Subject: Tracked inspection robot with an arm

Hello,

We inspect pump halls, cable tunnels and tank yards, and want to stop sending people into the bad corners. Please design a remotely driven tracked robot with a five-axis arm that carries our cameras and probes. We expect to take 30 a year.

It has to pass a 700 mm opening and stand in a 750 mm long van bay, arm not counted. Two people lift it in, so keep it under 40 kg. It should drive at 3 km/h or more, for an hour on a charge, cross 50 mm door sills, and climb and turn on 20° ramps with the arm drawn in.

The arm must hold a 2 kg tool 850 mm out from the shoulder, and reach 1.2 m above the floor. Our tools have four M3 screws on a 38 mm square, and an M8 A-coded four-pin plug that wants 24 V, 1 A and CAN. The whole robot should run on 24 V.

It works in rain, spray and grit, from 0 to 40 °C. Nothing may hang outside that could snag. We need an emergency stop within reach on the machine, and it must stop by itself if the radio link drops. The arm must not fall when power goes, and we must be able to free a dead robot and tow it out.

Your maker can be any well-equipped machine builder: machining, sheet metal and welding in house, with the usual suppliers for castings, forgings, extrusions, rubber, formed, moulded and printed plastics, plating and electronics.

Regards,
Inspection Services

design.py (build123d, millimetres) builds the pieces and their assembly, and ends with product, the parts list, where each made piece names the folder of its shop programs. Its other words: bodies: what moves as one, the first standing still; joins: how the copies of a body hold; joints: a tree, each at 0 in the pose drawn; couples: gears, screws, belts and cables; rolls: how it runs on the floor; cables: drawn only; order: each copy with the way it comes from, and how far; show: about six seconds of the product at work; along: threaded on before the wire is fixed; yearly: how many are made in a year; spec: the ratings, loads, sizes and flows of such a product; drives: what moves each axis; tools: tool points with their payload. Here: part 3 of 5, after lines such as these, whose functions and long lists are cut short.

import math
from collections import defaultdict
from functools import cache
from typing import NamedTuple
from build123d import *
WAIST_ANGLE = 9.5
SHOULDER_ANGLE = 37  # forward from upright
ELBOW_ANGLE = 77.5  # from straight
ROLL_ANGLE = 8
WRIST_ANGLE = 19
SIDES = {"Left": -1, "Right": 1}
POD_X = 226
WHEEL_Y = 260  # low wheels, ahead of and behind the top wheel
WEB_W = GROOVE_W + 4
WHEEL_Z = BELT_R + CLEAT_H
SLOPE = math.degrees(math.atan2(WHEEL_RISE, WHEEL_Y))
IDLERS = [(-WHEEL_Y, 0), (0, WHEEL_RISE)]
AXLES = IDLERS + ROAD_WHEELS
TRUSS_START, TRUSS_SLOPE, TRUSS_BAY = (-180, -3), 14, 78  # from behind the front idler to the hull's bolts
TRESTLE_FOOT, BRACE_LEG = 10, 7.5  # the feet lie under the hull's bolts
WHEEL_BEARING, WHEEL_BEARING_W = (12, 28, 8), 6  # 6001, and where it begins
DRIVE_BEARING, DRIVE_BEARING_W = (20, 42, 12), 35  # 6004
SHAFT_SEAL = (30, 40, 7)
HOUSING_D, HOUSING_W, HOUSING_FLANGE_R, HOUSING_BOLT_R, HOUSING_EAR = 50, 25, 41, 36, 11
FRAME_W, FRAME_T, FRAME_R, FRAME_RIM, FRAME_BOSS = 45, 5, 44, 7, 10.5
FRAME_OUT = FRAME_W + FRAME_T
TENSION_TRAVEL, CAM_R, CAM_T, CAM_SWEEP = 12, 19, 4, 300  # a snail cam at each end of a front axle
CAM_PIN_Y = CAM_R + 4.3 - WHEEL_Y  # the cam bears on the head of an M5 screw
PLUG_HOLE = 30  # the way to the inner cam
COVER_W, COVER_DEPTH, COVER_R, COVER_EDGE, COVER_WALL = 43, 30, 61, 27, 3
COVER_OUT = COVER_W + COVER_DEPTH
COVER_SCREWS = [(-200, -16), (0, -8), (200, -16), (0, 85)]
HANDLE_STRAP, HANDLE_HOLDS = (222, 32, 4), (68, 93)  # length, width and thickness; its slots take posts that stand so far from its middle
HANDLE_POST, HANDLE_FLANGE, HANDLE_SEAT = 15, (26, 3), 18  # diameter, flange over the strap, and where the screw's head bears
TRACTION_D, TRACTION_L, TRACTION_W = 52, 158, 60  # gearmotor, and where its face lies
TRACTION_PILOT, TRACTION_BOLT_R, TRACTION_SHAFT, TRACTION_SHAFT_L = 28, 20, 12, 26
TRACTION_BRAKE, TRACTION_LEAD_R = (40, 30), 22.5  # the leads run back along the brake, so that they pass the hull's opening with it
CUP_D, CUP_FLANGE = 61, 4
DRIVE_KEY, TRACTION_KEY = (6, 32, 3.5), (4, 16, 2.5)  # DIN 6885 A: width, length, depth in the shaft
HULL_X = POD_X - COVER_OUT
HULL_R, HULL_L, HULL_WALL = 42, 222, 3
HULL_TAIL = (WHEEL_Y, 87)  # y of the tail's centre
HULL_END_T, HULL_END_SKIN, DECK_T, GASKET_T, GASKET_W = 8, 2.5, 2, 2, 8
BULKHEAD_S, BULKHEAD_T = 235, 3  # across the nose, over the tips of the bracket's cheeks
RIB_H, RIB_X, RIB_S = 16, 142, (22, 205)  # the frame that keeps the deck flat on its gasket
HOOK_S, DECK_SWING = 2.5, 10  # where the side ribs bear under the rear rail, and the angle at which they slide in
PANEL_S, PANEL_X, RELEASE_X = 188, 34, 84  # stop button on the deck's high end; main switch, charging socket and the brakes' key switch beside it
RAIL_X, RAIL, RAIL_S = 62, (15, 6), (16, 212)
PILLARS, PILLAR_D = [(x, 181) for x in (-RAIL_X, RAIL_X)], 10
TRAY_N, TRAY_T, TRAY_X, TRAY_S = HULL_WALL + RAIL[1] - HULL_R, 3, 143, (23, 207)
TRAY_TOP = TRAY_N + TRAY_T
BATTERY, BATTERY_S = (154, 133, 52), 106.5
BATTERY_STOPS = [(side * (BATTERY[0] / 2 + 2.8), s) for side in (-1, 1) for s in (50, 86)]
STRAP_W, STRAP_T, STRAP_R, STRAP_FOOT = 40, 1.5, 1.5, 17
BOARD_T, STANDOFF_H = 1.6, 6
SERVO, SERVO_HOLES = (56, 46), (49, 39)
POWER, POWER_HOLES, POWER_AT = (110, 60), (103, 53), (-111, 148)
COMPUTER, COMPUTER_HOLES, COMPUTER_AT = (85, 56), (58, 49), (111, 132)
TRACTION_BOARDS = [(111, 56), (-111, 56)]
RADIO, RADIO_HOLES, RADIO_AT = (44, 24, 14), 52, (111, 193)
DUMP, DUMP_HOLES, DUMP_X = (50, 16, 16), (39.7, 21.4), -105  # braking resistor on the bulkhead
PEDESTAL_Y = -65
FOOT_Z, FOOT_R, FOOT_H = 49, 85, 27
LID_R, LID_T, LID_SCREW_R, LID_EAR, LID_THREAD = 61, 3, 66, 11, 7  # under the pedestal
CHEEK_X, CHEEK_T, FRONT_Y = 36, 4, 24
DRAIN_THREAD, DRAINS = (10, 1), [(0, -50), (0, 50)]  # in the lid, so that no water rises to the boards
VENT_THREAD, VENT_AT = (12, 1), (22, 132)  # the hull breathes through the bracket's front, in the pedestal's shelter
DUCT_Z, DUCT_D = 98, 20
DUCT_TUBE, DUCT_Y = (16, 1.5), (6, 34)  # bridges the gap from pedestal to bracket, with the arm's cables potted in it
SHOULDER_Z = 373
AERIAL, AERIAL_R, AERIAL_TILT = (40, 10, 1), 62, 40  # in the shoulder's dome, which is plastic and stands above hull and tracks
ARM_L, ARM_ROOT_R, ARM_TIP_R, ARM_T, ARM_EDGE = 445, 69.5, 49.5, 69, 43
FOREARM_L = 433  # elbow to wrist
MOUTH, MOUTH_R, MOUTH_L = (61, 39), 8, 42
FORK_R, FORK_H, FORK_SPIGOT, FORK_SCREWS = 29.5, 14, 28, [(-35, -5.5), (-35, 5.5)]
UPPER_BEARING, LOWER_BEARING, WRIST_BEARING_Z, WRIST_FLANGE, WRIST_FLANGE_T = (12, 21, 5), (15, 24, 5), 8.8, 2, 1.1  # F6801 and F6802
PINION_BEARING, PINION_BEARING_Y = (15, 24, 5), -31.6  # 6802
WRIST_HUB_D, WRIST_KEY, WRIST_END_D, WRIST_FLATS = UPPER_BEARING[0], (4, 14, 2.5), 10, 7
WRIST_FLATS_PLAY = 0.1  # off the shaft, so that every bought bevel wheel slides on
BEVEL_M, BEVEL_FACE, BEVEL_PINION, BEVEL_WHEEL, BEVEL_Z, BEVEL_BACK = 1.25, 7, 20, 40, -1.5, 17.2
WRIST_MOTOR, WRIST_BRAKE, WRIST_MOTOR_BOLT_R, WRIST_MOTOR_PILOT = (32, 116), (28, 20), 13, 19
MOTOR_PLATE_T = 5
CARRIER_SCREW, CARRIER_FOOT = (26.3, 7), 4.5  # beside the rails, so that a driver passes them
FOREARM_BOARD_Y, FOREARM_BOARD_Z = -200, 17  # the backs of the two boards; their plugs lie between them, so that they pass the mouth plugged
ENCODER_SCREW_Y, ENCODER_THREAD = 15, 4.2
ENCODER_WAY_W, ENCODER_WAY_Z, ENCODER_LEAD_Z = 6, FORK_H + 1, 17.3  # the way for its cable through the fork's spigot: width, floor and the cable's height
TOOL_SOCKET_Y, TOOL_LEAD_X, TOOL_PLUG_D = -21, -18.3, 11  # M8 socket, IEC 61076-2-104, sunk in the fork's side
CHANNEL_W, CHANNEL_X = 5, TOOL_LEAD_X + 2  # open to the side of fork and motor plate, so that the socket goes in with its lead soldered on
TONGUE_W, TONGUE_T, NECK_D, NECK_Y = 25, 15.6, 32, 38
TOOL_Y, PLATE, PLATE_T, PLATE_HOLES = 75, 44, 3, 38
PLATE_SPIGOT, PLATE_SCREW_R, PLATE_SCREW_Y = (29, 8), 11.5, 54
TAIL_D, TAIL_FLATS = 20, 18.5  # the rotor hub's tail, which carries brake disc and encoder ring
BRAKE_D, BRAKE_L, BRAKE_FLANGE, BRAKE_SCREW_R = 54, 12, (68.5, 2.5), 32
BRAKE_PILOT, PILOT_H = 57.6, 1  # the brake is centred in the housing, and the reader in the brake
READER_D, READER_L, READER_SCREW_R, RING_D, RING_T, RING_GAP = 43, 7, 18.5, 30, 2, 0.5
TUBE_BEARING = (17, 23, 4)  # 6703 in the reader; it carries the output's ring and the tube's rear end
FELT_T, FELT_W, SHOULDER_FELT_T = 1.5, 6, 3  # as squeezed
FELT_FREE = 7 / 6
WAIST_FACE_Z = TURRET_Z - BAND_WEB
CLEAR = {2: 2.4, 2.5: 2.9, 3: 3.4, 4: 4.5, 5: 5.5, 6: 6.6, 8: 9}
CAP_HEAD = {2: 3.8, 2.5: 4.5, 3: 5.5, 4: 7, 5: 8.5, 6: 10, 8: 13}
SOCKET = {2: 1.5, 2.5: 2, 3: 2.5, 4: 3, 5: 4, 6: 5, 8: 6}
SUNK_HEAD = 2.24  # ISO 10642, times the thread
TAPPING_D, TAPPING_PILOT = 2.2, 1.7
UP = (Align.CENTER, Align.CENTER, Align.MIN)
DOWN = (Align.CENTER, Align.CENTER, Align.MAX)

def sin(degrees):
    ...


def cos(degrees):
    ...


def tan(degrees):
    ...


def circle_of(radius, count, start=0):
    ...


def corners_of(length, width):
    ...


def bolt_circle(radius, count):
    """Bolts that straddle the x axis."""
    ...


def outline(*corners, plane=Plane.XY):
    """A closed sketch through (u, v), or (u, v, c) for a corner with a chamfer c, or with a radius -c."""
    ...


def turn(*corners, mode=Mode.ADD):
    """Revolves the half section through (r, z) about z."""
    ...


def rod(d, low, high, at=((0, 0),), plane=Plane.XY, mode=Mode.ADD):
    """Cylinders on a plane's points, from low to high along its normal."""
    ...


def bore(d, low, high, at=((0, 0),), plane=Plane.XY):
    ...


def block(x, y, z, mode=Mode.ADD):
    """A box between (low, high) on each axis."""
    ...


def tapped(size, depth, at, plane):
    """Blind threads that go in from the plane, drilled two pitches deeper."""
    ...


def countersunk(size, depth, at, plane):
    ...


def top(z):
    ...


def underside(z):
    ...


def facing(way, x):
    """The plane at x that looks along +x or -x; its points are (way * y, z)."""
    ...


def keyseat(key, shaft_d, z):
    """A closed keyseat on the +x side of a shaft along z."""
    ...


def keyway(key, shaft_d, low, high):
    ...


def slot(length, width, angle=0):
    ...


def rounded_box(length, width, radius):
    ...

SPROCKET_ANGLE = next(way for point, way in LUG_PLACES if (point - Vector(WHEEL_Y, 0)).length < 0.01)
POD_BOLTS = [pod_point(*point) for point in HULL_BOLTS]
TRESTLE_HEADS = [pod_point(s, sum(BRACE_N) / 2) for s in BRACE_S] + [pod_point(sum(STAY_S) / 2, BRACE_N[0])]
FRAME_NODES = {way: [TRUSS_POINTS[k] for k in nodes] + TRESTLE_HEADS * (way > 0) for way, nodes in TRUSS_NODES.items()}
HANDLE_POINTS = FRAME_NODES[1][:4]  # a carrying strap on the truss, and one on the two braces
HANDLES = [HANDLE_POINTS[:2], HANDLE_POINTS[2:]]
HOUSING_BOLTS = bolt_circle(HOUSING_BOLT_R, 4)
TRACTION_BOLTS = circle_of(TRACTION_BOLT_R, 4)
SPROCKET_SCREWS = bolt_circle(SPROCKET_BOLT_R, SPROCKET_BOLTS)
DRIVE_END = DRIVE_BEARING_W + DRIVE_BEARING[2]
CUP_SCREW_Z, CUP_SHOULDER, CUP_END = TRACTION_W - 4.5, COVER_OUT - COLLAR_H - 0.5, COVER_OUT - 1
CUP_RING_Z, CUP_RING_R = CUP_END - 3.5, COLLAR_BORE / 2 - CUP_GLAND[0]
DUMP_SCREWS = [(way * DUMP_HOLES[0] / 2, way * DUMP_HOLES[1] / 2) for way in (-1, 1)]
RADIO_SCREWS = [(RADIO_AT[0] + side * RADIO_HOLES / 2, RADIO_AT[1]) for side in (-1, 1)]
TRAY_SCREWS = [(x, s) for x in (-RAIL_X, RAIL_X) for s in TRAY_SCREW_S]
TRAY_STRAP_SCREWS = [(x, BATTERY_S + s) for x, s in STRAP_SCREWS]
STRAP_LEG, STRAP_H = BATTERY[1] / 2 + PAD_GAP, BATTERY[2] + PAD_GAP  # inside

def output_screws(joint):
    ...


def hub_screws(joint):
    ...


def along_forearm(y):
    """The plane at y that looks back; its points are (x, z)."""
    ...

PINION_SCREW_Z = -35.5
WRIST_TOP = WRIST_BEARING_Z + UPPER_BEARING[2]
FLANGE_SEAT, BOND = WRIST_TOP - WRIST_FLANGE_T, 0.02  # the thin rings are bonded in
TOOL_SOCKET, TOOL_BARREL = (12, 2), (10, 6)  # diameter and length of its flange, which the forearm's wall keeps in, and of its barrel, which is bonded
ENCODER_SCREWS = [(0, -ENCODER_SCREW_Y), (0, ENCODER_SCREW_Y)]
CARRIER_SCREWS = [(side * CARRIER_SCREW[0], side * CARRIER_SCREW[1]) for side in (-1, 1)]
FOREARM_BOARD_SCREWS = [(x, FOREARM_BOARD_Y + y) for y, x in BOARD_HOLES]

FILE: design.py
def make_forearm_carrier():
    """Two rails beside the wrist's gearmotor, a yoke under its brake, and four posts behind it, between the two servo boards."""
    foot, face = -MOUTH_L - MOTOR_PLATE_T, FOREARM_BOARD_Z - BOARD_T
    far, near = [FOREARM_BOARD_Y + way * SERVO_HOLES[0] / 2 for way in (-1, 1)]
    with BuildPart() as carrier:
        yoke = along_forearm(foot - WRIST_MOTOR[1] + 10)
        extrude(outline((-23, -4), (-23, -18.5, 8), (23, -18.5, 8), (23, -4), plane=yoke), 6, dir=(0, -1, 0))
        bore(WRIST_BRAKE[0] + 1, 0, 6, [(0, BEVEL_Z)], yoke)
        for side in (-1, 1):
            block((side * 20, side * 23), (near, foot), (-8, 8))
            block((side * 23, side * 29.5), (foot - CARRIER_FOOT, foot), (-side * 8, side * 11))
            block((side * 22.5, side * 25.5), (far - 2, foot - 40), (-4, 4))
            block((side * SERVO_HOLES[1] / 2, side * 23), (far - 2, far + 2), (-4, 4))
        rod(5.4, -face, face, FOREARM_BOARD_SCREWS)
        for side in (-1, 1):
            bore(TAPPING_PILOT, *sorted((side * face, side * (face - 6.5))), FOREARM_BOARD_SCREWS)
        bore(CLEAR[3], 0, CARRIER_FOOT, CARRIER_SCREWS, along_forearm(foot))
    return carrier.part


MAGNET, MAGNET_Z = (6, 2.5), WRIST_TOP + 0.2
WRIST_HEAD_D, WRIST_END_THREAD = 14.5, 7


def make_wrist_shaft():
    """Austenitic, so that it leaves the magnet's field alone. An end screw draws the bevel wheel against its shoulder."""
    r, end, low, high = WRIST_HUB_D / 2 - 0.005, WRIST_END_D / 2, 0.2 - BEVEL_BACK, MAGNET_Z + MAGNET[1]
    with BuildPart() as shaft:
        turn((0, low), (end, low, 0.3), (end, -WRIST_BEARING_Z), (r, -WRIST_BEARING_Z, 0.3), (r, WRIST_TOP), (WRIST_HEAD_D / 2, WRIST_TOP), (WRIST_HEAD_D / 2, high, 0.3), (0, high))
        bore(MAGNET[0] + 0.05, MAGNET_Z, high)
        keyseat(WRIST_KEY, WRIST_HUB_D, 0)
        for side in (-1, 1):
            block((side * (WRIST_FLATS - WRIST_FLATS_PLAY) / 2, side * r), (-r, r), (low, -WRIST_BEARING_Z), Mode.SUBTRACT)
        tapped(3, WRIST_END_THREAD, [(0, 0)], underside(low))
    return shaft.part


PLATE_SCREWS = [(0, -PLATE_SCREW_R), (0, PLATE_SCREW_R)]
NECK_END = TOOL_Y - PLATE_T
NECK_EDGE = 2


def make_wrist_tongue():
    """Keyed to the wrist shaft, which lies along z; the neck runs along y."""
    with BuildPart() as tongue:
        block((-TONGUE_W / 2, TONGUE_W / 2), (0, NECK_Y), (-TONGUE_T / 2, TONGUE_T / 2))
        rod(TONGUE_W, -TONGUE_T / 2, TONGUE_T / 2)
        rod(NECK_D - 2 * NECK_EDGE, -NECK_Y, TONGUE_W, plane=Plane.XZ, mode=Mode.INTERSECT)
        floor = NECK_END - PLATE_SPIGOT[1]
        revolve(outline((0, NECK_Y), (NECK_D / 2, NECK_Y, -NECK_EDGE), (NECK_D / 2, NECK_END), (PLATE_SPIGOT[0] / 2, NECK_END, 0.3), (PLATE_SPIGOT[0] / 2, floor - 0.2), (0, floor - 0.2)), Axis.Y)
        bore(WRIST_HUB_D, -TONGUE_T, TONGUE_T)
        with Locations(Rot(0, 0, 90)):
            keyway(WRIST_KEY, WRIST_HUB_D, -TONGUE_T, TONGUE_T)
        bore(3, 0, TONGUE_W, plane=Plane.YZ)  # for the set screw
        bore(CLEAR[3], -floor, -NECK_Y, PLATE_SCREWS, Plane.XZ)
        bore(6, -PLATE_SCREW_Y, -NECK_Y, PLATE_SCREWS, Plane.XZ)
    return tongue.part


def make_tool_plate():
    """z = 0 is the face that takes the tool, on four M3."""
    with BuildPart() as plate:
        extrude(rounded_box(PLATE, PLATE, 3), PLATE_T)
        turn((0, PLATE_T), (PLATE_SPIGOT[0] / 2 - 0.02, PLATE_T), (PLATE_SPIGOT[0] / 2 - 0.02, PLATE_T + PLATE_SPIGOT[1], 0.4), (0, PLATE_T + PLATE_SPIGOT[1]))
        bore(3, 0, PLATE_T, corners_of(PLATE_HOLES, PLATE_HOLES))
        tapped(3, 7, PLATE_SCREWS, top(PLATE_T + PLATE_SPIGOT[1]))
    return plate.part


def bare_board(size, holes):
    with BuildPart() as board:
        extrude(rounded_box(*size, 3), BOARD_T)
        bore(2.7, 0, BOARD_T, corners_of(*holes))
    return board.part


def make_servo_board():
    return bare_board(SERVO, SERVO_HOLES)


def make_power_board():
    return bare_board(POWER, POWER_HOLES)


# ======== Bought parts

BUTTON_HEAD = {5: (9.5, 2.75), 8: (14, 4.4)}
FLANGE_BOLT = (10, 6.6, 14.2)  # DIN 6921 M6: across flats, height, flange
STANDOFFS = {2.5: (STANDOFF_H, 3, 5, 4.5), 3: (COVER_OUT - COVER_WALL - FRAME_OUT, 6, 5.5, 6)}  # height, stud, across flats, thread inside
TAPPING_L, INSERT_L, END_WASHER, SEAL_WASHER, CAPTIVE_WASHER, SUNK_WASHER = 6.5, 4, (8.4, 24, 2), (5.1, 10, 1), (9, 0.8), (14, 2)
INNER_RINGS = {WHEEL_BEARING: 17.1, DRIVE_BEARING: 27, UPPER_BEARING: 14.8, LOWER_BEARING: 17.9, TUBE_BEARING: 18.8}
WRIST_MOTOR_SHAFT, PINION_KEY, PINION_KEY_Z = (8, 26), (2, 16, 1.2), 16  # DIN 6885 A, and its middle from the gearmotor's face
PINION_HUB_L = 39.5


def hexagon(across_flats, low, high, mode=Mode.ADD):
    """Its flats look along x."""
    extrude(outline(*circle_of(across_flats / 2 / cos(30), 6, 30), plane=top(low)), high - low, dir=(0, 0, 1), mode=mode)


def two_flats(d, across, angle=0):
    with BuildSketch() as sketch:
        Circle(d / 2)
        Rectangle(across, 2 * d, rotation=angle, mode=Mode.INTERSECT)
    return sketch.sketch


def shank(size, length):
    return (0, -length), (size / 2, -length, size / 10), (size / 2, 0)


@cache
def make_cap_screw(size, length):
    with BuildPart() as screw:
        turn(*shank(size, length), (CAP_HEAD[size] / 2, 0), (CAP_HEAD[size] / 2, size, size / 10), (0, size))
        hexagon(SOCKET[size], 0.45 * size, size, Mode.SUBTRACT)
    return screw.part


@cache
def make_washer_screw(size, length):
    """z = 0 lies under its captive washer."""
    with BuildPart() as screw:
        with Locations((0, 0, CAPTIVE_WASHER[1])):
            add(make_cap_screw(size, length))
        rod(CAPTIVE_WASHER[0], 0, CAPTIVE_WASHER[1])
    return screw.part


@cache
def make_sunk_screw(size, length):
    with BuildPart() as screw:
        turn(*shank(size, length)[:2], (size / 2, (1 - SUNK_HEAD) * size / 2), (SUNK_HEAD * size / 2, 0), (0, 0))
        hexagon(SOCKET[size] * 0.8, -0.45 * size, 0, Mode.SUBTRACT)
    return screw.part


@cache
def make_button_screw(size, length):
    d, height = BUTTON_HEAD[size]
    with BuildPart() as screw:
        turn(*shank(size, length), (d / 2, 0), (d / 2, 0.15 * height), (0.44 * d, 0.5 * height), (0.25 * d, height), (0, height))
        hexagon(SOCKET[size] * 0.8, 0.35 * height, height, Mode.SUBTRACT)
    return screw.part


@cache
def make_set_screw(size, length):
    with BuildPart() as screw:
        turn(*shank(size, length), (0, 0))
        hexagon(size / 2, -2, 0, Mode.SUBTRACT)
    return screw.part


@cache
def make_tapping_screw():
    with BuildPart() as screw:
        turn((0, -TAPPING_L), (TAPPING_D / 2, -TAPPING_L, 0.9), (TAPPING_D / 2, 0), (2.1, 0), (2.1, 1.8, 0.7), (0, 1.8))
    return screw.part


@cache
def make_flange_bolt(length):
    flats, height, flange = FLANGE_BOLT
    with BuildPart() as bolt:
        turn(*shank(6, length), (flange / 2, 0), (flange / 2, 1.1), (flats / 2, 1.9), (0, 1.9))
        hexagon(flats, 0, height)
    return bolt.part


@cache
def make_standoff(size):
    height, stud, flats, inside = STANDOFFS[size]
    with BuildPart() as standoff:
        hexagon(flats, 0, height)
        rod(size, -stud, 0)
        bore(size, height - inside, height)
    return standoff.part


@cache
def make_ring(bore_d, d, length):
    """A washer, spacer, inner ring, dust ring or encoder ring."""
    with BuildPart() as ring:
        rod(d, 0, length)
        bore(bore_d, 0, length)
    return ring.part


def make_dust_ring(d, thick=FELT_T):
    return make_ring(d, d + 2 * thick * FELT_FREE, FELT_W)


def make_insert():
    with BuildPart() as insert:
        rod(4, -INSERT_L, 0)
        bore(3, -INSERT_L, 0)
    return insert.part


def make_inner_ring(bearing):
    return make_ring(bearing[0], INNER_RINGS[bearing], bearing[2])


@cache
def make_outer_ring(bearing, flange=0):
    """With its balls and seals; a flange is so much larger across."""
    inside, r, width = INNER_RINGS[bearing] / 2 + 0.05, bearing[1] / 2, bearing[2]
    with BuildPart() as ring:
        turn((inside, 0.3), (r - 1.5, 0.3), (r - 1.5, 0), (r, 0, 0.3), (r, width), (r - 1.5, width), (r - 1.5, width - 0.3), (inside, width - 0.3))
        if flange:
            turn((r, width - WRIST_FLANGE_T), (r + flange / 2, width - WRIST_FLANGE_T), (r + flange / 2, width), (r, width))
    return ring.part


@cache
def make_shaft_seal():
    lip, r, width = SHAFT_SEAL[0] / 2 - 0.15, SHAFT_SEAL[1] / 2, SHAFT_SEAL[2]
    with BuildPart() as seal:
        turn((lip + 0.6, 0), (r, 0), (r, width, 0.5), (r - 1.5, width), (r - 1.5, 1.5), (lip + 2, 1.5), (lip + 2, width - 1), (lip + 0.8, width - 1), (lip, width - 2.2))
    return seal.part


def make_o_ring(bore_d, cord):
    with BuildPart() as ring:
        Torus((bore_d + cord) / 2, cord / 2)
    return ring.part


@cache
def make_key(key):
    """It lies on z = 0, along x."""
    with BuildPart() as piece:
        extrude(slot(key[1], key[0]), key[0])
    return piece.part


def make_sunk_washer():
    with BuildPart() as washer:
        rod(SUNK_WASHER[0], 0, SUNK_WASHER[1])
        countersunk(3, SUNK_WASHER[1], [(0, 0)], top(SUNK_WASHER[1]))
    return washer.part


def make_magnet():
    with BuildPart() as magnet:
        rod(MAGNET[0], 0, MAGNET[1])
    return magnet.part


def make_handle_strap():
    """Its slots slide on the posts: it lies flat until a hand bows it out."""
    (length, width, thick), (near, far) = HANDLE_STRAP, HANDLE_HOLDS
    way = slot(far - near + HANDLE_POST + 0.4, HANDLE_POST + 0.4)
    with BuildPart() as strap:
        extrude(rounded_box(length, width, 8), thick)
        for side in (-1, 1):
            extrude(Pos(side * (near + far) / 2, 0) * way, thick, mode=Mode.SUBTRACT)
    return strap.part


# ---- Joint modules

def make_reducer_housing(joint):
    with BuildPart() as housing:
        r, inside, shaft = joint.body[0] / 2, joint.output[0] / 2 + 0.45, joint.shaft[0] / 2 + 0.45
        turn((shaft, -joint.body[1]), (r, -joint.body[1], 0.8), (r, 0), (joint.flange[0] / 2, 0), (joint.flange[0] / 2, joint.flange[1]), (r, joint.flange[1]), (r, joint.face - 1, 0.8), (inside, joint.face - 1), (inside, 2), (shaft, 2))
        bore(joint.bolts[2] + 0.5, 0, joint.flange[1], bolt_circle(*joint.bolts[:2]))
    return housing.part


def make_reducer_output(joint):
    r, shaft, recess = joint.output[0] / 2, joint.shaft[0] / 2 + 0.45, joint.cap / 2
    with BuildPart() as output:
        turn((shaft, 2.3), (r, 2.3, 0.5), (r, joint.face, 0.5), (recess, joint.face), (recess, joint.face - 1), (shaft, joint.face - 1))
        bore(joint.output[3], joint.face - 1.5 * joint.output[3], joint.face, output_screws(joint))
    return output.part

def make_reducer_input(joint):
    r, hollow, collar, under = joint.shaft[0] / 2, joint.shaft[1] / 2, joint.input[0] / 2, -joint.body[1] - 0.4
    with BuildPart() as shaft:
        turn((hollow, joint.input_z), (collar, joint.input_z), (collar, under), (r, under), (r, joint.face + 1, 0.5), (hollow, joint.face + 1))
        bore(3, joint.input_z, joint.input_z + 4.5, hub_screws(joint))
    return shaft.part


@cache
def make_stator(motor):
    with BuildPart() as stack:
        add(make_ring(motor.gap_d, motor.d, motor.stack))
        with Locations((0, 0, motor.stack / 2)), PolarLocations(motor.gap_d / 2, 18):
            Box(2.4, 1.2, motor.stack, mode=Mode.SUBTRACT)
    return stack.part


@cache
def make_windings(motor):
    inner, outer, tall = motor.gap_d / 2 + 1.3, motor.d / 2 - motor.rim, (motor.length - motor.stack) / 2
    with BuildPart() as windings:
        for foot, crown in ((0, -tall), (motor.stack, motor.stack + tall)):
            turn((inner, foot), (outer, foot), (outer, crown, 0.3 * tall), (inner, crown, 0.3 * tall))
    return windings.part


@cache
def make_rotor(motor):
    with BuildPart() as rotor:
        rod(motor.gap_d - 1.2, -2, motor.stack + 2)
        bore(motor.bore, -2, motor.stack + 2)
        with Locations((0, 0, motor.stack / 2)), PolarLocations(motor.gap_d / 2 - 0.6, 20):
            Box(4, 0.5, motor.stack + 4, mode=Mode.SUBTRACT)
    return rotor.part


BRAKE_DISC = (43, -5, -3)  # diameter, from, to
BRAKE_SCREWS, READER_SCREWS = circle_of(BRAKE_SCREW_R, 3), circle_of(READER_SCREW_R, 3)


BRAKE_TAPS = (PILOT_H - BRAKE_L, PILOT_H + 4.5 - BRAKE_L)  # the threads for the reader: from, to


@cache
def make_brake():
    """z = 0 lies on the motor housing."""
    hollow, room, pilot, (flange, thick) = TAIL_D / 2 + 1.5, BRAKE_DISC[0] / 2 + 0.5, BRAKE_PILOT / 2 - 0.02, BRAKE_FLANGE
    with BuildPart() as brake:
        turn((pilot - 2, 0), (pilot - 2, PILOT_H - 0.1), (pilot, PILOT_H - 0.1, 0.3), (pilot, 0), (flange / 2, 0), (flange / 2, -thick), (BRAKE_D / 2, -thick), (BRAKE_D / 2, -BRAKE_L, 0.5),
             (READER_D / 2, -BRAKE_L), (READER_D / 2, BRAKE_TAPS[0]), (hollow, BRAKE_TAPS[0]), (hollow, BRAKE_DISC[1] - 0.1), (room, BRAKE_DISC[1] - 0.1), (room, BRAKE_DISC[2] + 0.1), (18, BRAKE_DISC[2] + 0.1), (18, 0))
        bore(CLEAR[2.5], -thick, 0, BRAKE_SCREWS)
        bore(2, *BRAKE_TAPS, READER_SCREWS)
    return brake.part


@cache
def make_brake_disc():
    with BuildPart() as disc:
        rod(*BRAKE_DISC)
        extrude(two_flats(TAIL_D + 0.04, TAIL_FLATS + 0.06, 90), -BRAKE_L, mode=Mode.SUBTRACT)
    return disc.part


@cache
def make_reader():
    """Reads the rotor's ring on one side, and the output's on the other; its floor holds the bearing."""
    r, seat, floor = READER_D / 2 - 0.02, (TUBE_BEARING[1] + BOND) / 2, TUBE_BEARING[2] - READER_L
    with BuildPart() as reader:
        turn((RING_D / 2 + 0.75, 0), (r, 0, 0.3), (r, -READER_L, 0.4), (seat, -READER_L), (seat, floor), (RING_D / 2 + 0.75, floor))
        bore(CLEAR[2], -READER_L, 0, READER_SCREWS)
    return reader.part


@cache
def make_output_ring(tube):
    """Its hub runs in the reader's bearing, and its shoulder sets the air gap."""
    hub, bore_r, shoulder = TUBE_BEARING[0] / 2, tube / 2 + 0.025, RING_T + RING_GAP
    with BuildPart() as ring:
        turn((bore_r, 0), (RING_D / 2, 0), (RING_D / 2, RING_T), (hub + 0.8, RING_T), (hub + 0.8, shoulder), (hub, shoulder), (hub, shoulder + TUBE_BEARING[2], 0.2), (bore_r, shoulder + TUBE_BEARING[2], 0.3))
    return ring.part


# ---- Gearmotors: z = 0 is the face that they are screwed by, and the shaft looks up

def gearmotor(d, length, brake, pilot, shaft_d, thread, holes):
    """The brake, at its rear end, has this diameter and length."""
    r, gears, motor = d / 2, -0.35 * length, brake[1] - length
    with BuildPart() as case:
        turn((0, -length), (brake[0] / 2, -length, 1), (brake[0] / 2, motor), (r - 1, motor, 0.5), (r - 1, gears), (r, gears, 0.5), (r, 0, 0.5),
             (pilot / 2 - 0.01, 0), (pilot / 2 - 0.01, 3, 0.3), (shaft_d / 2 + 0.05, 3), (shaft_d / 2 + 0.05, -10), (0, -10))
        bore(thread, -2 * thread, 0, holes)
    return case.part


@cache
def make_traction_motor():
    return gearmotor(TRACTION_D, TRACTION_L, TRACTION_BRAKE, TRACTION_PILOT, TRACTION_SHAFT, 5, TRACTION_BOLTS)


TRACTION_KEY_Z = TRACTION_SHAFT_L - 3 - TRACTION_KEY[1] / 2


@cache
def make_traction_output():
    with BuildPart() as shaft:
        turn(*[(r, -z, *edge) for r, z, *edge in shank(TRACTION_SHAFT - 0.02, TRACTION_SHAFT_L)[:2]], (TRACTION_SHAFT / 2 - 0.01, -9.9), (0, -9.9))
        keyseat(TRACTION_KEY, TRACTION_SHAFT, TRACTION_KEY_Z)
    return shaft.part


def make_wrist_motor():
    return gearmotor(*WRIST_MOTOR, WRIST_BRAKE, WRIST_MOTOR_PILOT, WRIST_MOTOR_SHAFT[0], 3, bolt_circle(WRIST_MOTOR_BOLT_R, 4))


def make_wrist_output():
    d, length = WRIST_MOTOR_SHAFT
    with BuildPart() as shaft:
        rod(d - 0.01, -9.9, length)
        keyseat(PINION_KEY, d, PINION_KEY_Z)
    return shaft.part


# ---- Bevel gears, with the apex of their cones at the origin

def bevel_teeth(teeth, mate):
    """One tooth, and the (r, z) of its root at heel and toe."""
    cone = math.degrees(math.atan2(teeth, mate))
    distance, spur = BEVEL_M * math.hypot(teeth, mate) / 2, BEVEL_M * teeth / 2 / cos(cone)
    pitch, outward, toe = Vector(sin(cone), 0, -cos(cone)) * distance, Vector(cos(cone), 0, sin(cone)), 1 - BEVEL_FACE / distance

    def flank(height, side):
        pressure = math.acos(min(1, spur * cos(20) / (spur + height)))
        half = (math.pi / 4 - 0.04) * BEVEL_M / spur + tan(20) - math.radians(20) - math.tan(pressure) + pressure
        return pitch + outward * ((spur + height) * math.cos(half) - spur) + Vector(0, side * (spur + height) * math.sin(half), 0)

    heights = [BEVEL_M * h for h in (-1.6, -0.6, 0, 0.5, 1)]
    heel = [flank(h, -1) for h in heights] + [flank(h, 1) for h in reversed(heights)]
    tooth = Solid.make_loft([Wire.make_polygon([point * scale for point in heel]) for scale in (0.998, toe + 0.002)], ruled=True)
    root, under = pitch - outward * 1.25 * BEVEL_M, pitch - outward * 2 * BEVEL_M
    return tooth, [(point.X, point.Z) for point in (under, root, root * toe, under * toe)]


def make_bevel_wheel():
    """Its hub runs in the lower bearing."""
    tooth, rim = bevel_teeth(BEVEL_WHEEL, BEVEL_PINION)
    back, seat, nose, hub = -BEVEL_BACK - BEVEL_Z, -WRIST_TOP - BEVEL_Z, -WRIST_BEARING_Z - BEVEL_Z, LOWER_BEARING[0] / 2
    with BuildPart() as wheel:
        turn((0, back), (rim[0][0], back), *rim, (rim[-1][0], seat - 0.5), (hub + 1.3, seat - 0.5), (hub + 1.3, seat), (hub, seat), (hub, nose, 0.3), (0, nose))
        with PolarLocations(0, BEVEL_WHEEL):
            add(tooth)
        extrude(two_flats(WRIST_END_D + 0.02, WRIST_FLATS + 0.02), back, mode=Mode.SUBTRACT)
    return wheel.part


def make_bevel_pinion():
    """A key carries the torque; the set screw only keeps it from sliding."""
    tooth, rim = bevel_teeth(BEVEL_PINION, BEVEL_WHEEL)
    hub, shoulder, hollow = PINION_BEARING[0] / 2, PINION_BEARING_Y + PINION_BEARING[2], WRIST_MOTOR_SHAFT[0] / 2
    with BuildPart() as pinion:
        turn((hollow, -PINION_HUB_L), (hub, -PINION_HUB_L, 0.5), (hub, shoulder), (hub + 1.3, shoulder), (hub + 1.3, rim[0][1]), *rim, (hollow, rim[-1][1]))
        with PolarLocations(0, BEVEL_PINION):
            add(tooth)
        with Locations(Rot(0, 0, 90)):
            keyway(PINION_KEY, WRIST_MOTOR_SHAFT[0], -PINION_HUB_L, 0)
        bore(4, 0, hub, [(0, PINION_SCREW_Z)], Plane.YZ)
    return pinion.part


# ---- Electrics

ENCODER_FOOT = 1.5


def make_wrist_encoder():
    """A hood over the shaft's magnet."""
    with BuildPart() as encoder:
        extrude(slot(2 * ENCODER_SCREW_Y + 5, 6, 90), ENCODER_FOOT)
        rod(20, 0, 5)
        bore(16, 0, 3.2)
        bore(CLEAR[2], 0, ENCODER_FOOT, ENCODER_SCREWS)
    return encoder.part


def make_battery():
    with BuildPart() as battery:
        extrude(rounded_box(*BATTERY[:2], 6), BATTERY[2])
    return battery.part


def make_computer():
    with BuildPart() as computer:
        add(bare_board(COMPUTER, COMPUTER_HOLES))
        block((-20, 20), (-17, 17), (BOARD_T, 14))  # heat sink
        block((COMPUTER[0] / 2 - 9, COMPUTER[0] / 2), (-20, 20), (BOARD_T, 15))  # sockets
        block((-COMPUTER[0] / 2, 8 - COMPUTER[0] / 2), (-14, 14), (BOARD_T, 9))
    return computer.part


def make_radio():
    with BuildPart() as radio:
        extrude(slot(RADIO_HOLES + 7, 8), 2)
        Box(*RADIO, align=UP)
        bore(CLEAR[2.5], 0, 2, [(side * RADIO_HOLES / 2, 0) for side in (-1, 1)])
    return radio.part


def make_aerial():
    with BuildPart() as aerial:
        extrude(rounded_box(*AERIAL[:2], 2), AERIAL[2])
    return aerial.part


STOP_BARREL, STOP_CONTACTS, RELEASE_L = 12, (30, 18, 32), 32  # behind the deck's face
STOP_ORING, PANEL_ORING, PANEL_FLANGE_R = (24, 1.5), (17, 1), 10.5  # each flange seals on the deck
GLAND_DEPTH, GLAND_WIDTH = 0.75, 1.35  # times the cord


def flange_gland(bore_d, cord):
    """The groove for an O-ring, in a face that lies on z = 0."""
    inner, outer = [(bore_d + cord + way * GLAND_WIDTH * cord) / 2 for way in (-1, 1)]
    turn((inner, 0), (outer, 0), (outer, GLAND_DEPTH * cord), (inner, GLAND_DEPTH * cord), mode=Mode.SUBTRACT)


def make_stop_button():
    with BuildPart() as button:
        turn((0, -STOP_BARREL), (11, -STOP_BARREL, 0.6), (11, 0), (14.75, 0), (14.75, 11, 1), (9, 11), (9, 20), (15, 20), (15, 39, -5), (0, 39))
        flange_gland(*STOP_ORING)
    return button.part


def make_stop_contacts():
    with BuildPart() as contacts:
        rod(28, -STOP_BARREL - 2, -DECK_T)
        with Locations((0, 0, -STOP_CONTACTS[2])):
            Box(*STOP_CONTACTS[:2], STOP_CONTACTS[2] - STOP_BARREL - 2, align=UP)
        bore(22, -STOP_BARREL - 1, 0)
    return contacts.part


def make_main_switch():
    with BuildPart() as switch:
        turn((0, -26), (6.5, -26), (6.5, -14), (8, -14, 0.5), (8, 0), (PANEL_FLANGE_R, 0), (PANEL_FLANGE_R, 1.8, 0.6), (6, 1.8), (6, 1.2), (5.8, 1.2), (5.8, 1.8), (0, 1.8))
        flange_gland(*PANEL_ORING)
    return switch.part


def make_release_switch():
    """Shown without its key."""
    with BuildPart() as switch:
        turn((0, -RELEASE_L), (6.5, -RELEASE_L), (6.5, -14), (8, -14, 0.5), (8, 0), (PANEL_FLANGE_R, 0), (PANEL_FLANGE_R, 3, 1), (5.2, 3), (5.2, 2.4), (5, 2.4), (5, 3), (0, 3))
        flange_gland(*PANEL_ORING)
        block((-0.8, 0.8), (-3.5, 3.5), (-12, 3), Mode.SUBTRACT)
    return switch.part


DUCT_BUSH_L, DUCT_BUSH_Y, DUCT_BORE = 6, 75.3, DUCT_TUBE[0] - 0.6  # bush and grommet grip the tube


def make_duct_potting():
    with BuildPart() as potting:
        rod(DUCT_TUBE[0] - 2 * DUCT_TUBE[1], *DUCT_Y)
        bore(WIRE_D, *DUCT_Y, [(-a, b) for a, b in DUCT_LANES[:-1]])
        bore(SIGNAL_D, *DUCT_Y, DUCT_LANES[-1:])
    return potting.part


def make_drain_plug():
    """It ends flush with the lid's top. Water leaves by slits in its head, which keeps spray out."""
    with BuildPart() as plug:
        rod(DRAIN_THREAD[0], -LID_T, 0)
        hexagon(13, 0, 2)
        bore(7, -LID_T, 1.3)
        block((-7, 7), (-2.5, 2.5), (0.3, 1.3), Mode.SUBTRACT)
    return plug.part


VENT_SHANK, VENT_HEAD = 6, (16, 5.5)  # length of the thread; the head across its flats, and its height


def make_hull_vent():
    """Air passes a membrane under its cap, and water doesn't. Its own O-ring, under the head, and the membrane are left out"""
    flats, high = VENT_HEAD
    with BuildPart() as vent:
        turn((0, -VENT_SHANK), (VENT_THREAD[0] / 2, -VENT_SHANK, 0.5), (VENT_THREAD[0] / 2, 0), (0, 0))
        hexagon(flats, 0, high)
        bore(7, -VENT_SHANK, high - 1)
        block((-flats, flats), (-2.5, 2.5), (high - 2, high - 1), Mode.SUBTRACT)
    return vent.part


def make_duct_bush():
    with BuildPart() as bush:
        rod(DUCT_D, 0, DUCT_BUSH_L)
        bore(DUCT_BORE, 0, DUCT_BUSH_L)
    return bush.part


def make_duct_grommet():
    r, hollow = DUCT_D / 2, DUCT_BORE / 2
    with BuildPart() as grommet:
        turn((hollow, -1.5), (r + 1, -1.5, 1), (r + 1, 0), (r, 0), (r, CHEEK_T), (r + 2, CHEEK_T), (r + 2, CHEEK_T + 1.5, -1), (hollow, CHEEK_T + 1.5))
    return grommet.part


def make_hole_plug():
    """Six fingers, whose ramps wedge behind the panel."""
    shank, barb, deep = PLUG_HOLE / 2 - 0.05, PLUG_HOLE / 2 + 0.5, 10.1
    with BuildPart() as plug:
        turn((0, 0), (shank - 1.35, 0), (shank - 1.35, -deep), (shank - 0.5, -deep), (barb, -3.8), (shank, -COVER_WALL), (shank, 0), (17.5, 0), (17.5, 1.5, 0.3), (0, 1.5))
        with Locations((0, 0, -0.8)), PolarLocations(PLUG_HOLE / 2, 6):
            Box(PLUG_HOLE / 2, 2.6, deep, align=DOWN, mode=Mode.SUBTRACT)
    return plug.part


SOCKET_FACE, SOCKET_WELL, SOCKET_CAP_THREAD = 4, -5, 6


def make_charging_socket():
    with BuildPart() as socket:
        turn((0, -19), (4, -19), (4, -15), (8, -15, 0.5), (8, 0), (PANEL_FLANGE_R, 0), (PANEL_FLANGE_R, SOCKET_FACE, 0.4), (6, SOCKET_FACE), (6, SOCKET_WELL), (4.2, SOCKET_WELL), (4.2, 3.5), (0, 3.5))
        flange_gland(*PANEL_ORING)
        bore(1, SOCKET_WELL, SOCKET_FACE, circle_of(2.75, 4, 45))
    return socket.part


def make_socket_cap():
    """z = 0 is its seal, on the socket's face."""
    with BuildPart() as cap:
        turn((0, 0), (4.5, 0), (4.5, -SOCKET_CAP_THREAD), (6, -SOCKET_CAP_THREAD, 0.5), (6, 0), (7.5, 0), (7.5, 5, 0.8), (0, 5))
    return cap.part


PANEL_NUT = (19, 2.5)


def make_panel_nut():
    with BuildPart() as nut:
        hexagon(PANEL_NUT[0], 0, PANEL_NUT[1])
        bore(16, 0, PANEL_NUT[1])
    return nut.part


TOOL_CUPS = 2.6  # its solder cups, behind the barrel


def make_tool_socket():
    """Its solder cups stand in a block at its back."""
    (flange, thick), (d, length) = TOOL_SOCKET, TOOL_BARREL
    with BuildPart() as socket:
        turn((0, -length - TOOL_CUPS), (2, -length - TOOL_CUPS), (2, -length), (d / 2, -length, 0.5), (d / 2, 0), (flange / 2, 0), (flange / 2, thick, 0.3), (4, thick), (4, -4), (2.8, -4), (2.8, thick - 0.5), (0, thick - 0.5))
        bore(1, -4, thick, [(-1.7, -0.5), (1.7, -0.5), (-1.1, 1.45), (1.1, 1.45)])
    return socket.part


def make_tool_potting():
    """Shuts the channel in the fork's spigot, and grips the lead."""
    with BuildPart() as potting:
        block((0.1 - MOUTH[0] / 2, CHANNEL_X), (-MOUTH_L, -FORK_SPIGOT), (-CHANNEL_W / 2, CHANNEL_W / 2))
        bore(WIRE_D, 0, MOUTH_L, [(TOOL_LEAD_X, 0)], along_forearm(0))
    return potting.part


def make_encoder_potting():
    """Shuts the way for the encoder's cable in the fork's spigot, so that water in the wrist stays out of the forearm."""
    with BuildPart() as potting:
        block((-ENCODER_WAY_W / 2, ENCODER_WAY_W / 2), (-MOUTH_L, -FORK_SPIGOT), (ENCODER_WAY_Z, MOUTH[1] / 2 - 0.1))
        bore(SIGNAL_D, 0, MOUTH_L, [(0, ENCODER_LEAD_Z)], along_forearm(0))
    return potting.part


DUMP_FOOT, DUMP_LUG = 2, 10


def make_dump_resistor():
    with BuildPart() as resistor:
        Box(*DUMP, align=UP)
        for x, y in DUMP_SCREWS:
            block((x - 5, x + 5), (0, y + math.copysign(3.8, y)), (0, DUMP_FOOT))
        bore(CLEAR[3], 0, DUMP_FOOT, DUMP_SCREWS)
        bore(CAP_HEAD[3] + 0.6, DUMP_FOOT, DUMP[2], DUMP_SCREWS)
        rod(3, -DUMP[0] / 2 - DUMP_LUG, DUMP[0] / 2 + DUMP_LUG, [(0, DUMP[2] / 2)], Plane.YZ)
    return resistor.part


# ======== Assembly. Each copy is listed once, at its step: with its place, its body and the way it comes from.

PLACES, BODIES, JOINS, HINGES, COUPLES = defaultdict(list), {"hull": []}, [], [], []
FLIP = Rot(180, 0, 0)
SCREW_KINDS = {"Cap screw": "ISO4762", "Sunk screw": "ISO10642", "Button screw": "ISO7380", "Set screw": "ISO4026"}
SCREWS = {}

HULL = Pos(0, *HULL_TAIL) * Rot(-SLOPE, 0, 0) * Rot(0, 0, 180)
FOOT = Pos(0, PEDESTAL_Y, FOOT_Z)
WAIST_AXIS = Pos(0, PEDESTAL_Y, 0) * Rot(0, 0, WAIST_ANGLE)
BAND = WAIST_AXIS * Pos(0, 0, WAIST_FACE_Z)
TURRET = WAIST_AXIS * Pos(0, 0, SHOULDER_Z)
UPPER_ARM = TURRET * Rot(SHOULDER_ANGLE, 0, 0)
SLEEVE = UPPER_ARM * Pos(0, 0, ARM_L) * Rot(ELBOW_ANGLE, 0, 0)
FOREARM = SLEEVE * Rot(0, 0, ROLL_ANGLE)
FORK = FOREARM * Plane((0, 0, FOREARM_L), x_dir=(-1, 0, 0), z_dir=(0, 1, 0)).location
TONGUE = FORK * Rot(0, 0, WRIST_ANGLE)


def point_of(place, *point):
    return [round(v, 4) for v in (place * Pos(*point)).position]


def way_of(place, way=(0, 0, 1)):
    return [round(v, 6) for v in (place * Pos(*way)).position - place.position]


def poured(name, body, place, *bonds):
    """Sealant or potting, which cures where it lies."""
    copies = fit(name, body, place)
    join("glue", bonds, copies[0])
    return {"put": copies, "in_place": "poured"}


def spread(place, points, z=0):
    return [place * Pos(*point, z) for point in points]


def fit(name, body, *places):
    """Lists copies of a piece, and gives their names."""
    names = [f"{name}-{len(PLACES[name]) + k + 1}" for k in range(len(places))]
    PLACES[name] += places
    BODIES.setdefault(body, []).extend(names)
    return names


def last(name):
    return f"{name}-{len(PLACES[name])}"


def join(how, copies, other):
    JOINS.extend([copy, other, how] for copy in copies)
    return copies


def put(copies, place=None, travel=0, way=(0, 0, 1)):
    return {"put": copies, "from": way_of(place, way), "travel": travel} if place else {"put": copies}


def put_by(copies, place, *moves):
    return {"put": copies, "path": [way_of(place, move) for move in moves]}


def group(name, steps, *how):
    """Built aside, and then put in as one."""
    return [{"group": name, "steps": steps}, put([f"@{name}"], *how)]


def screws(kind, size, length, body, place, points, z=0):
    name = f"{kind} M{size}x{length}"
    if kind in SCREW_KINDS:
        SCREWS[name] = f"{SCREW_KINDS[kind]} M{size}x{length}"
    return put(fit(name, body, *spread(place, points, z)), place, length + 2)


def hinge(name, on, place, limits=None, pose=0):
    HINGES.append({"name": name, "type": "hinge", "on": on, "moves": name, "at": point_of(place, 0, 0, 0), "axis": way_of(place), **({"range": [end - pose for end in limits]} if limits else {})})


def board_on_standoffs(name, body, place, holes):
    return [
        put(fit("Board standoff", body, *spread(place, corners_of(*holes))), place, 10),
        put(fit(name, body, place * Pos(0, 0, STANDOFF_H)), place, 60),
        screws("Cap screw", 2.5, 5, body, place, corners_of(*holes), STANDOFF_H + BOARD_T),
    ]


# ---- Hull

def side_plane(x, way=1, z=0):
    """At x, looking along +x or -x; its points are (way * y, height above z)."""
    return Pos(0, 0, z) * facing(way, x).location


BULKHEAD = HULL * Plane.XZ.offset(-BULKHEAD_S - BULKHEAD_T).location
DUMP_PLACE = BULKHEAD * Pos(DUMP_X, 0, BULKHEAD_T)
BRACKET_FRONT = Plane.XZ.offset(-FRONT_Y - CHEEK_T).location
VENT = BRACKET_FRONT * Pos(*VENT_AT, CHEEK_T)
TOW = Plane((0, HULL_TAIL[0] + HULL_R, HULL_TAIL[1]), x_dir=(-1, 0, 0), z_dir=(0, 1, 0)).location


def weld_hull():
    """Every seam is welded through its length, so that hull and bracket are tight. The deck rails go in last of the hull's pieces, and leave the way to the bulkhead's seams open till then."""
    shell, places = fit("Hull shell", "hull", HULL), {side: HULL * facing(1, -sign * HULL_X).location for side, sign in SIDES.items()}
    ends = {side: join("weld", fit(f"{side} hull end", "hull", place), shell[0]) for side, place in places.items()}
    bulkhead, floor, rails = fit("Bulkhead", "hull", BULKHEAD), fit("Bracket floor", "hull", FOOT), fit("Deck rail", "hull", HULL, HULL * Pos(0, HULL_L) * Rot(0, 0, 180))
    cheeks = fit("Left cheek", "hull", side_plane(-CHEEK_X - CHEEK_T)) + fit("Right cheek", "hull", side_plane(CHEEK_X))
    front = fit("Bracket front", "hull", BRACKET_FRONT)
    for cheek in cheeks:
        join("weld", shell + floor + front, cheek)
    join("weld", front, floor[0])
    join("weld", front + floor, shell[0])
    for across in bulkhead + rails:
        join("weld", shell + ends["Left"] + ends["Right"], across)
    return [
        put(shell),
        put(join("weld", fit("Floor rail", "hull", *spread(HULL, [(-RAIL_X, 0), (RAIL_X, 0)], HULL_WALL - HULL_R)), shell[0]), HULL, 90),
        put(bulkhead, HULL, 2 * HULL_X, (1, 0, 0)),
        put(join("weld", fit("Tow boss", "hull", TOW), shell[0]), TOW, 30),
        *[put(ends[side], place, 20, (0, 0, -SIDES[side])) for side, place in places.items()],
        put(rails, HULL, 20),
        put(cheeks, HULL, 60, (0, 0, -1)),
        put(floor, FOOT, 30, (0, 0, -1)),
        put(front, FOOT, 150, (0, -1, 0)),
        put(fit("Duct grommet", "hull", BRACKET_FRONT * Pos(0, DUCT_Z)), FOOT, 15, (0, -1, 0)),
        put(fit("Hull vent", "hull", VENT), FOOT, 15, (0, -1, 0)),
        screws("Set screw", 8, 8, "hull", TOW, [(0, 0)]),  # keeps the tow eye's thread clean
    ]


TRAY = HULL * Pos(0, 0, TRAY_TOP)
STOP, SWITCH, SOCKET_PLACE, RELEASE = spread(HULL, [(x, PANEL_S) for x in (0, PANEL_X, -PANEL_X, RELEASE_X)], HULL_R)


def tray_place(centre):
    return TRAY * Pos(*centre) * Rot(0, 0, 90)


def fill_hull():
    bay = TRAY * Pos(0, BATTERY_S)
    strap = fit("Battery strap", "hull", bay)
    pads = [bay * Pos(0, 0, STRAP_H) * FLIP, *[bay * Pos(0, side * STRAP_LEG, STRAP_H / 2) * Rot(side * 90, 0, 0) for side in (-1, 1)]]
    under_the_rail = (HULL, (0, -40, 0), (0, 0, 80))
    return [
        put_by(fit("Dump resistor", "hull", DUMP_PLACE), *under_the_rail),
        put_by(screws("Cap screw", 3, 5, "hull", DUMP_PLACE, DUMP_SCREWS, DUMP_FOOT)["put"], *under_the_rail),
        *group("tray", [
            put(fit("Tray", "hull", HULL * Pos(0, 0, TRAY_N))),
            *[step for centre in TRACTION_BOARDS for step in board_on_standoffs("Servo board", "hull", tray_place(centre), SERVO_HOLES)],
            *board_on_standoffs("Power board", "hull", tray_place(POWER_AT), POWER_HOLES),
            *board_on_standoffs("Computer", "hull", tray_place(COMPUTER_AT), COMPUTER_HOLES),
            put(fit("Board standoff", "hull", *spread(TRAY, BATTERY_STOPS)), TRAY, 10),
            put(fit("Radio", "hull", TRAY * Pos(*RADIO_AT)), TRAY, 30),
            screws("Cap screw", 2.5, 5, "hull", TRAY, RADIO_SCREWS, 2),
        ], HULL, 90),
        screws("Cap screw", 4, 8, "hull", TRAY, TRAY_SCREWS),
        put(fit("Battery", "hull", bay), HULL, 80),
        *group("strap", [put(strap), *[put(join("glue", fit("Battery pad", "hull", pad), strap[0]), pad, 10) for pad in pads]], HULL, 80),
        screws("Cap screw", 3, 6, "hull", TRAY, TRAY_STRAP_SCREWS, STRAP_T),
    ]


def close_hull():
    """The deck's hooks slide under the rear rail; it swings down, and two screws under the nose, where a key has room, draw it shut."""
    under, belly, down = HULL * Pos(0, 0, HULL_R - DECK_T), HULL * underside(-HULL_R).location, (0, 0, -1)
    deck, seats, behind = fit("Deck", "hull", under), [(x, -s) for x, s in PILLARS], Pos(0, 0, -DECK_T) * FLIP
    cross = [under * Pos(0, s, -RIB_H / 2) * Rot(90, 0, 0) for s in (RIB_S[0] + DECK_T, RIB_S[1])]
    sides = [HULL * facing(1, x).location for x in (-RIB_X, RIB_X - DECK_T)]
    stop_ring, ring = [Pos(0, 0, GLAND_DEPTH * cord / 2) for bore_d, cord in (STOP_ORING, PANEL_ORING)]
    swing = {"at": point_of(HULL, 0, HOOK_S + 0.8, HULL_R), "axis": way_of(HULL, (1, 0, 0)), "angle": DECK_SWING}
    return [
        {"group": "deck", "steps": [
            put(deck),
            put(join("weld", fit("Deck pillar", "hull", *spread(TRAY, PILLARS)) + fit("Cross rib", "hull", *cross), deck[0]), HULL, 20, down),
            put(join("weld", fit("Side rib", "hull", *sides), deck[0]), HULL, 20, down),
            put(join("glue", fit("Deck gasket", "hull", under * Pos(0, 0, -GASKET_T)), deck[0]), HULL, 80, down),
            put(fit("Stop O-ring", "hull", STOP * stop_ring) + fit("Panel O-ring", "hull", SWITCH * ring, SOCKET_PLACE * ring, RELEASE * ring), HULL, 10),
            put(fit("Stop button", "hull", STOP) + fit("Main switch", "hull", SWITCH) + fit("Charging socket", "hull", SOCKET_PLACE) + fit("Release switch", "hull", RELEASE), HULL, 35),
            put(fit("Stop contacts", "hull", STOP), HULL, 30, down),
            put(fit("Switch nut", "hull", SWITCH * behind, RELEASE * behind) + fit("Socket nut", "hull", SOCKET_PLACE * behind), HULL, 35, down),
            put(fit("Socket cap", "hull", SOCKET_PLACE * Pos(0, 0, SOCKET_FACE)), HULL, 10),
        ]},
        put_by(["@deck"], HULL, (0, 12, 0), (0, 0, 70)) | {"turn": swing},
        put(fit("Sealing washer", "hull", *spread(belly, seats)), belly, 10),
        screws("Button screw", 5, 25, "hull", belly, seats, SEAL_WASHER[2]),
    ]


# ---- Track pods

WHEELS = {side: [f"{side.lower()} {name}" for name in ("front idler", "top idler", "road wheel 1", "road wheel 2", "road wheel 3")] for side in SIDES}


def pod(side, w=0, way=1):
    """The plane w outward of a belt's middle, looking outward or inward."""
    return side_plane(SIDES[side] * (POD_X + w), SIDES[side] * way, WHEEL_Z)


def on_pod(side, points, way=1):
    return [(SIDES[side] * way * y, z) for y, z in points]


def pod_axis(side, point, way=1):
    return pod(side, 0, way) * Pos(*on_pod(side, [point], way)[0])


def frame_place(side, way):
    return side_plane(SIDES[side] * (POD_X + way * (FRAME_W + FRAME_T / 2)) - FRAME_T / 2, 1, WHEEL_Z)


def web_place(side, point, angle):
    """Between the frames, through this point, and rising to the rear at this angle."""
    along, outward = Vector(0, cos(angle), sin(angle)), Vector(SIDES[side], 0, 0)
    return Plane((SIDES[side] * POD_X, point[0], WHEEL_Z + point[1]), x_dir=along, z_dir=along.cross(outward)).location


def strap_place(side, ends):
    """On the outer cover, midway between two posts."""
    (ay, az), (by, bz) = on_pod(side, ends)
    return pod(side, COVER_OUT) * Pos((ay + by) / 2, (az + bz) / 2) * Rot(0, 0, math.degrees(math.atan2(bz - az, by - ay)))


def bearing(name, turning, standing, place, in_wheel):
    """Its rings, outer one first."""
    outer, inner = (turning, standing) if in_wheel else (standing, turning)
    return fit(f"{name} outer ring", outer, place) + fit(f"{name} inner ring", inner, place)


def mount_wheel(side, body, point):
    """Its inner rim passes the lugs where the slack belt is bowed away from it."""
    centre, name = pod_axis(side, point), "Idler" if point in IDLERS else "Road wheel"
    wheel, seats = fit(name, body, centre), [centre * flip * Pos(0, 0, WHEEL_BEARING_W) for flip in (Location(), FLIP)]
    rings = [bearing("Wheel bearing", body, "hull", seat, True) for seat in seats]
    join("press", [pair[0] for pair in rings], wheel[0])
    hinge(body, "hull", side_plane(SIDES[side] * POD_X, 1, WHEEL_Z) * Pos(*point))
    COUPLES.append({"follows": body, "drive": f"{side.lower()} sprocket", "between": [wheel[0], last("Sprocket wheel")], "belt": last("Track")})
    spacer = fit("Bearing spacer", "hull", centre * Pos(0, 0, -WHEEL_BEARING_W))
    return [
        {"group": body, "steps": [put(wheel), put(rings[1], seats[1], 45), put(spacer, centre, 55), put(rings[0], seats[0], 45)]},
        put([f"@{body}"], centre, 100),
    ]


def mount_housing(side, way):
    """A sprocket bearing with its seal, in its housing."""
    centre, body = pod_axis(side, (WHEEL_Y, 0), way), f"{side.lower()} sprocket"
    housing, rings = fit("Bearing housing", "hull", centre), bearing("Drive bearing", body, "hull", centre * Pos(0, 0, DRIVE_BEARING_W), False)
    join("press", rings[:1], housing[0])
    seal = join("press", fit("Shaft seal", "hull", centre * Pos(0, 0, HOUSING_W + 1)), housing[0])
    return group(f"{side.lower()} {'outer' if way > 0 else 'inner'} housing", [put(housing), put(seal, centre, 15, (0, 0, -1)), put(rings, centre, 20)], pod(side), 70)


def dress_frame(side, way):
    """What a frame carries on the side away from the belt."""
    face, sign = pod(side, way * FRAME_OUT, way), SIDES[side] * way
    axle = face * Rot(0, 0, 90 - 90 * sign) * Pos(-WHEEL_Y, 0)
    return [
        screws("Flange bolt", 6, 12, "hull", face, on_pod(side, AXLES[1:] + [node for node in FRAME_NODES[way] if way < 0 or node not in HANDLE_POINTS], way)),
        screws("Cap screw", 5, 6, "hull", face, on_pod(side, [(CAM_PIN_Y, 0)], way)),
        put(fit("Tension cam", "hull", axle), face, 15),
        screws("Flange bolt", 6, 16, "hull", axle, [(0, 0)], CAM_T),
        put(fit("Cover standoff", "hull", *spread(face, COVER_SCREWS)), face, 15),
    ]

def mount_pod(side):
    body, outward, inward = f"{side.lower()} sprocket", pod(side), pod(side, 0, -1)
    centre, socket = pod_axis(side, (WHEEL_Y, 0)), pod_axis(side, (WHEEL_Y, 0), -1)
    clocked = centre * Rot(0, 0, 90 + SIDES[side] * (SPROCKET_ANGLE - 90))
    motor, output = socket * Pos(0, 0, TRACTION_W) * FLIP, clocked * Pos(0, 0, -TRACTION_W)
    frame_plate, track = fit("Inner frame", "hull", frame_place(side, -1)), fit("Track", "hull", side_plane(SIDES[side] * POD_X, 1, WHEEL_Z))
    cords = fit("Track cords", "hull", PLACES["Track"][-1])
    join("overmould", track, cords[0])
    hinge(body, "hull", side_plane(SIDES[side] * POD_X, 1, WHEEL_Z) * Pos(WHEEL_Y, 0))
    inner_half = [
        put(frame_plate),
        put(fit("Axle", "hull", *spread(outward, on_pod(side, AXLES))) + fit("Pod truss", "hull", web_place(side, TRUSS_START, TRUSS_SLOPE)), outward, 15),
        *dress_frame(side, -1),
        *mount_housing(side, -1),
        put(fit("Drive shaft", body, clocked), inward, 110),
        *group(f"{side.lower()} gearmotor", [
            put(fit("Traction motor", "hull", motor) + fit("Traction motor shaft", body, output)),
            put(fit("Motor key", body, output * Pos(0, 0, TRACTION_KEY_Z) * facing(1, TRACTION_SHAFT / 2 - TRACTION_KEY[2]).location * Rot(0, 0, 90)), output, 10, (1, 0, 0)),
            *group(f"{side.lower()} cup", [put(fit("Motor cup", "hull", socket)), put(fit("Cup O-ring", "hull", socket * Pos(0, 0, CUP_RING_Z)), inward, 10)], outward, 50),
            screws("Cap screw", 5, 12, "hull", motor, TRACTION_BOLTS, TRACTION_W - CUP_SCREW_Z),
        ], inward, 40),
        screws("Cap screw", 4, 16, "hull", socket, HOUSING_BOLTS, FRAME_OUT + CUP_FLANGE),
        put(fit("Drive key", body, clocked * facing(1, DRIVE_BEARING[0] / 2 - DRIVE_KEY[2]).location * Rot(0, 0, 90)), clocked, 15, (1, 0, 0)),
        put(fit(f"{side} inner cover", "hull", pod(side, -COVER_W, -1)), inward, TRACTION_L + 30),
        screws("Sunk screw", 3, 8, "hull", pod(side, -COVER_OUT, -1), COVER_SCREWS),
    ]
    return [
        *group(f"{side.lower()} pod", inner_half, outward, TRACTION_L + 10),
        put(fit("Pod brace", "hull", *[web_place(side, head, 90 - SLOPE) for head in TRESTLE_HEADS[:2]]) + fit("Pod stay", "hull", web_place(side, TRESTLE_HEADS[2], -SLOPE)), outward, 15),
        screws("Cap screw", 6, 30, "hull", outward, on_pod(side, POD_BOLTS), TRESTLE_FOOT - FRAME_W),
        *group(body, [
            put(fit("Sprocket hub", body, clocked)),
            put(fit("Sprocket drum", body, clocked * FLIP), outward, 85),
            put(fit("Sprocket wheel", body, clocked), outward, 60),
        ], outward, 100),
        *group(f"{side.lower()} track", [put(cords), {"put": track, "in_place": "poured"}], outward, 100),  # the rubber is pressed round the cords in its mould
        put(fit("Sprocket drum", body, clocked), outward, 45),
        screws("Washer screw", 4, 40, body, clocked, SPROCKET_SCREWS, WEB_W),
        *[step for name, point in sorted(zip(WHEELS[side], AXLES), key=lambda wheel: wheel[1][1]) for step in mount_wheel(side, name, point)],  # the top idler last, with the front axle slid back
        put(fit("Axle sleeve", "hull", *spread(outward, on_pod(side, AXLES), WHEEL_BEARING_W + WHEEL_BEARING[2])), outward, 45),
        *mount_housing(side, 1),
        put(fit("Outer frame", "hull", frame_place(side, 1)), outward, 15),
        screws("Cap screw", 4, 12, "hull", centre, HOUSING_BOLTS, FRAME_OUT),
        put(fit("End washer", body, centre * Pos(0, 0, DRIVE_END)), outward, 15),
        screws("Cap screw", 8, 16, body, centre, [(0, 0)], DRIVE_END + END_WASHER[2]),
        *dress_frame(side, 1),
        put(join("snap", fit("Hole plug", "hull", pod_axis(side, IDLERS[0], -1) * Pos(0, 0, COVER_OUT)), f"{side} inner cover-1"), inward, 15),
        put(fit(f"{side} outer cover", "hull", pod(side, COVER_W)), outward, 40),
        screws("Sunk screw", 3, 8, "hull", pod(side, COVER_OUT), COVER_SCREWS),
        put(fit("Handle strap", "hull", *[strap_place(side, ends) for ends in HANDLES]), outward, 15),
        put(fit("Handle post", "hull", *spread(pod(side, FRAME_OUT), on_pod(side, HANDLE_POINTS))), outward, 40),
        screws("Cap screw", 6, 30, "hull", pod(side, FRAME_OUT), on_pod(side, HANDLE_POINTS), HANDLE_SEAT),
    ]
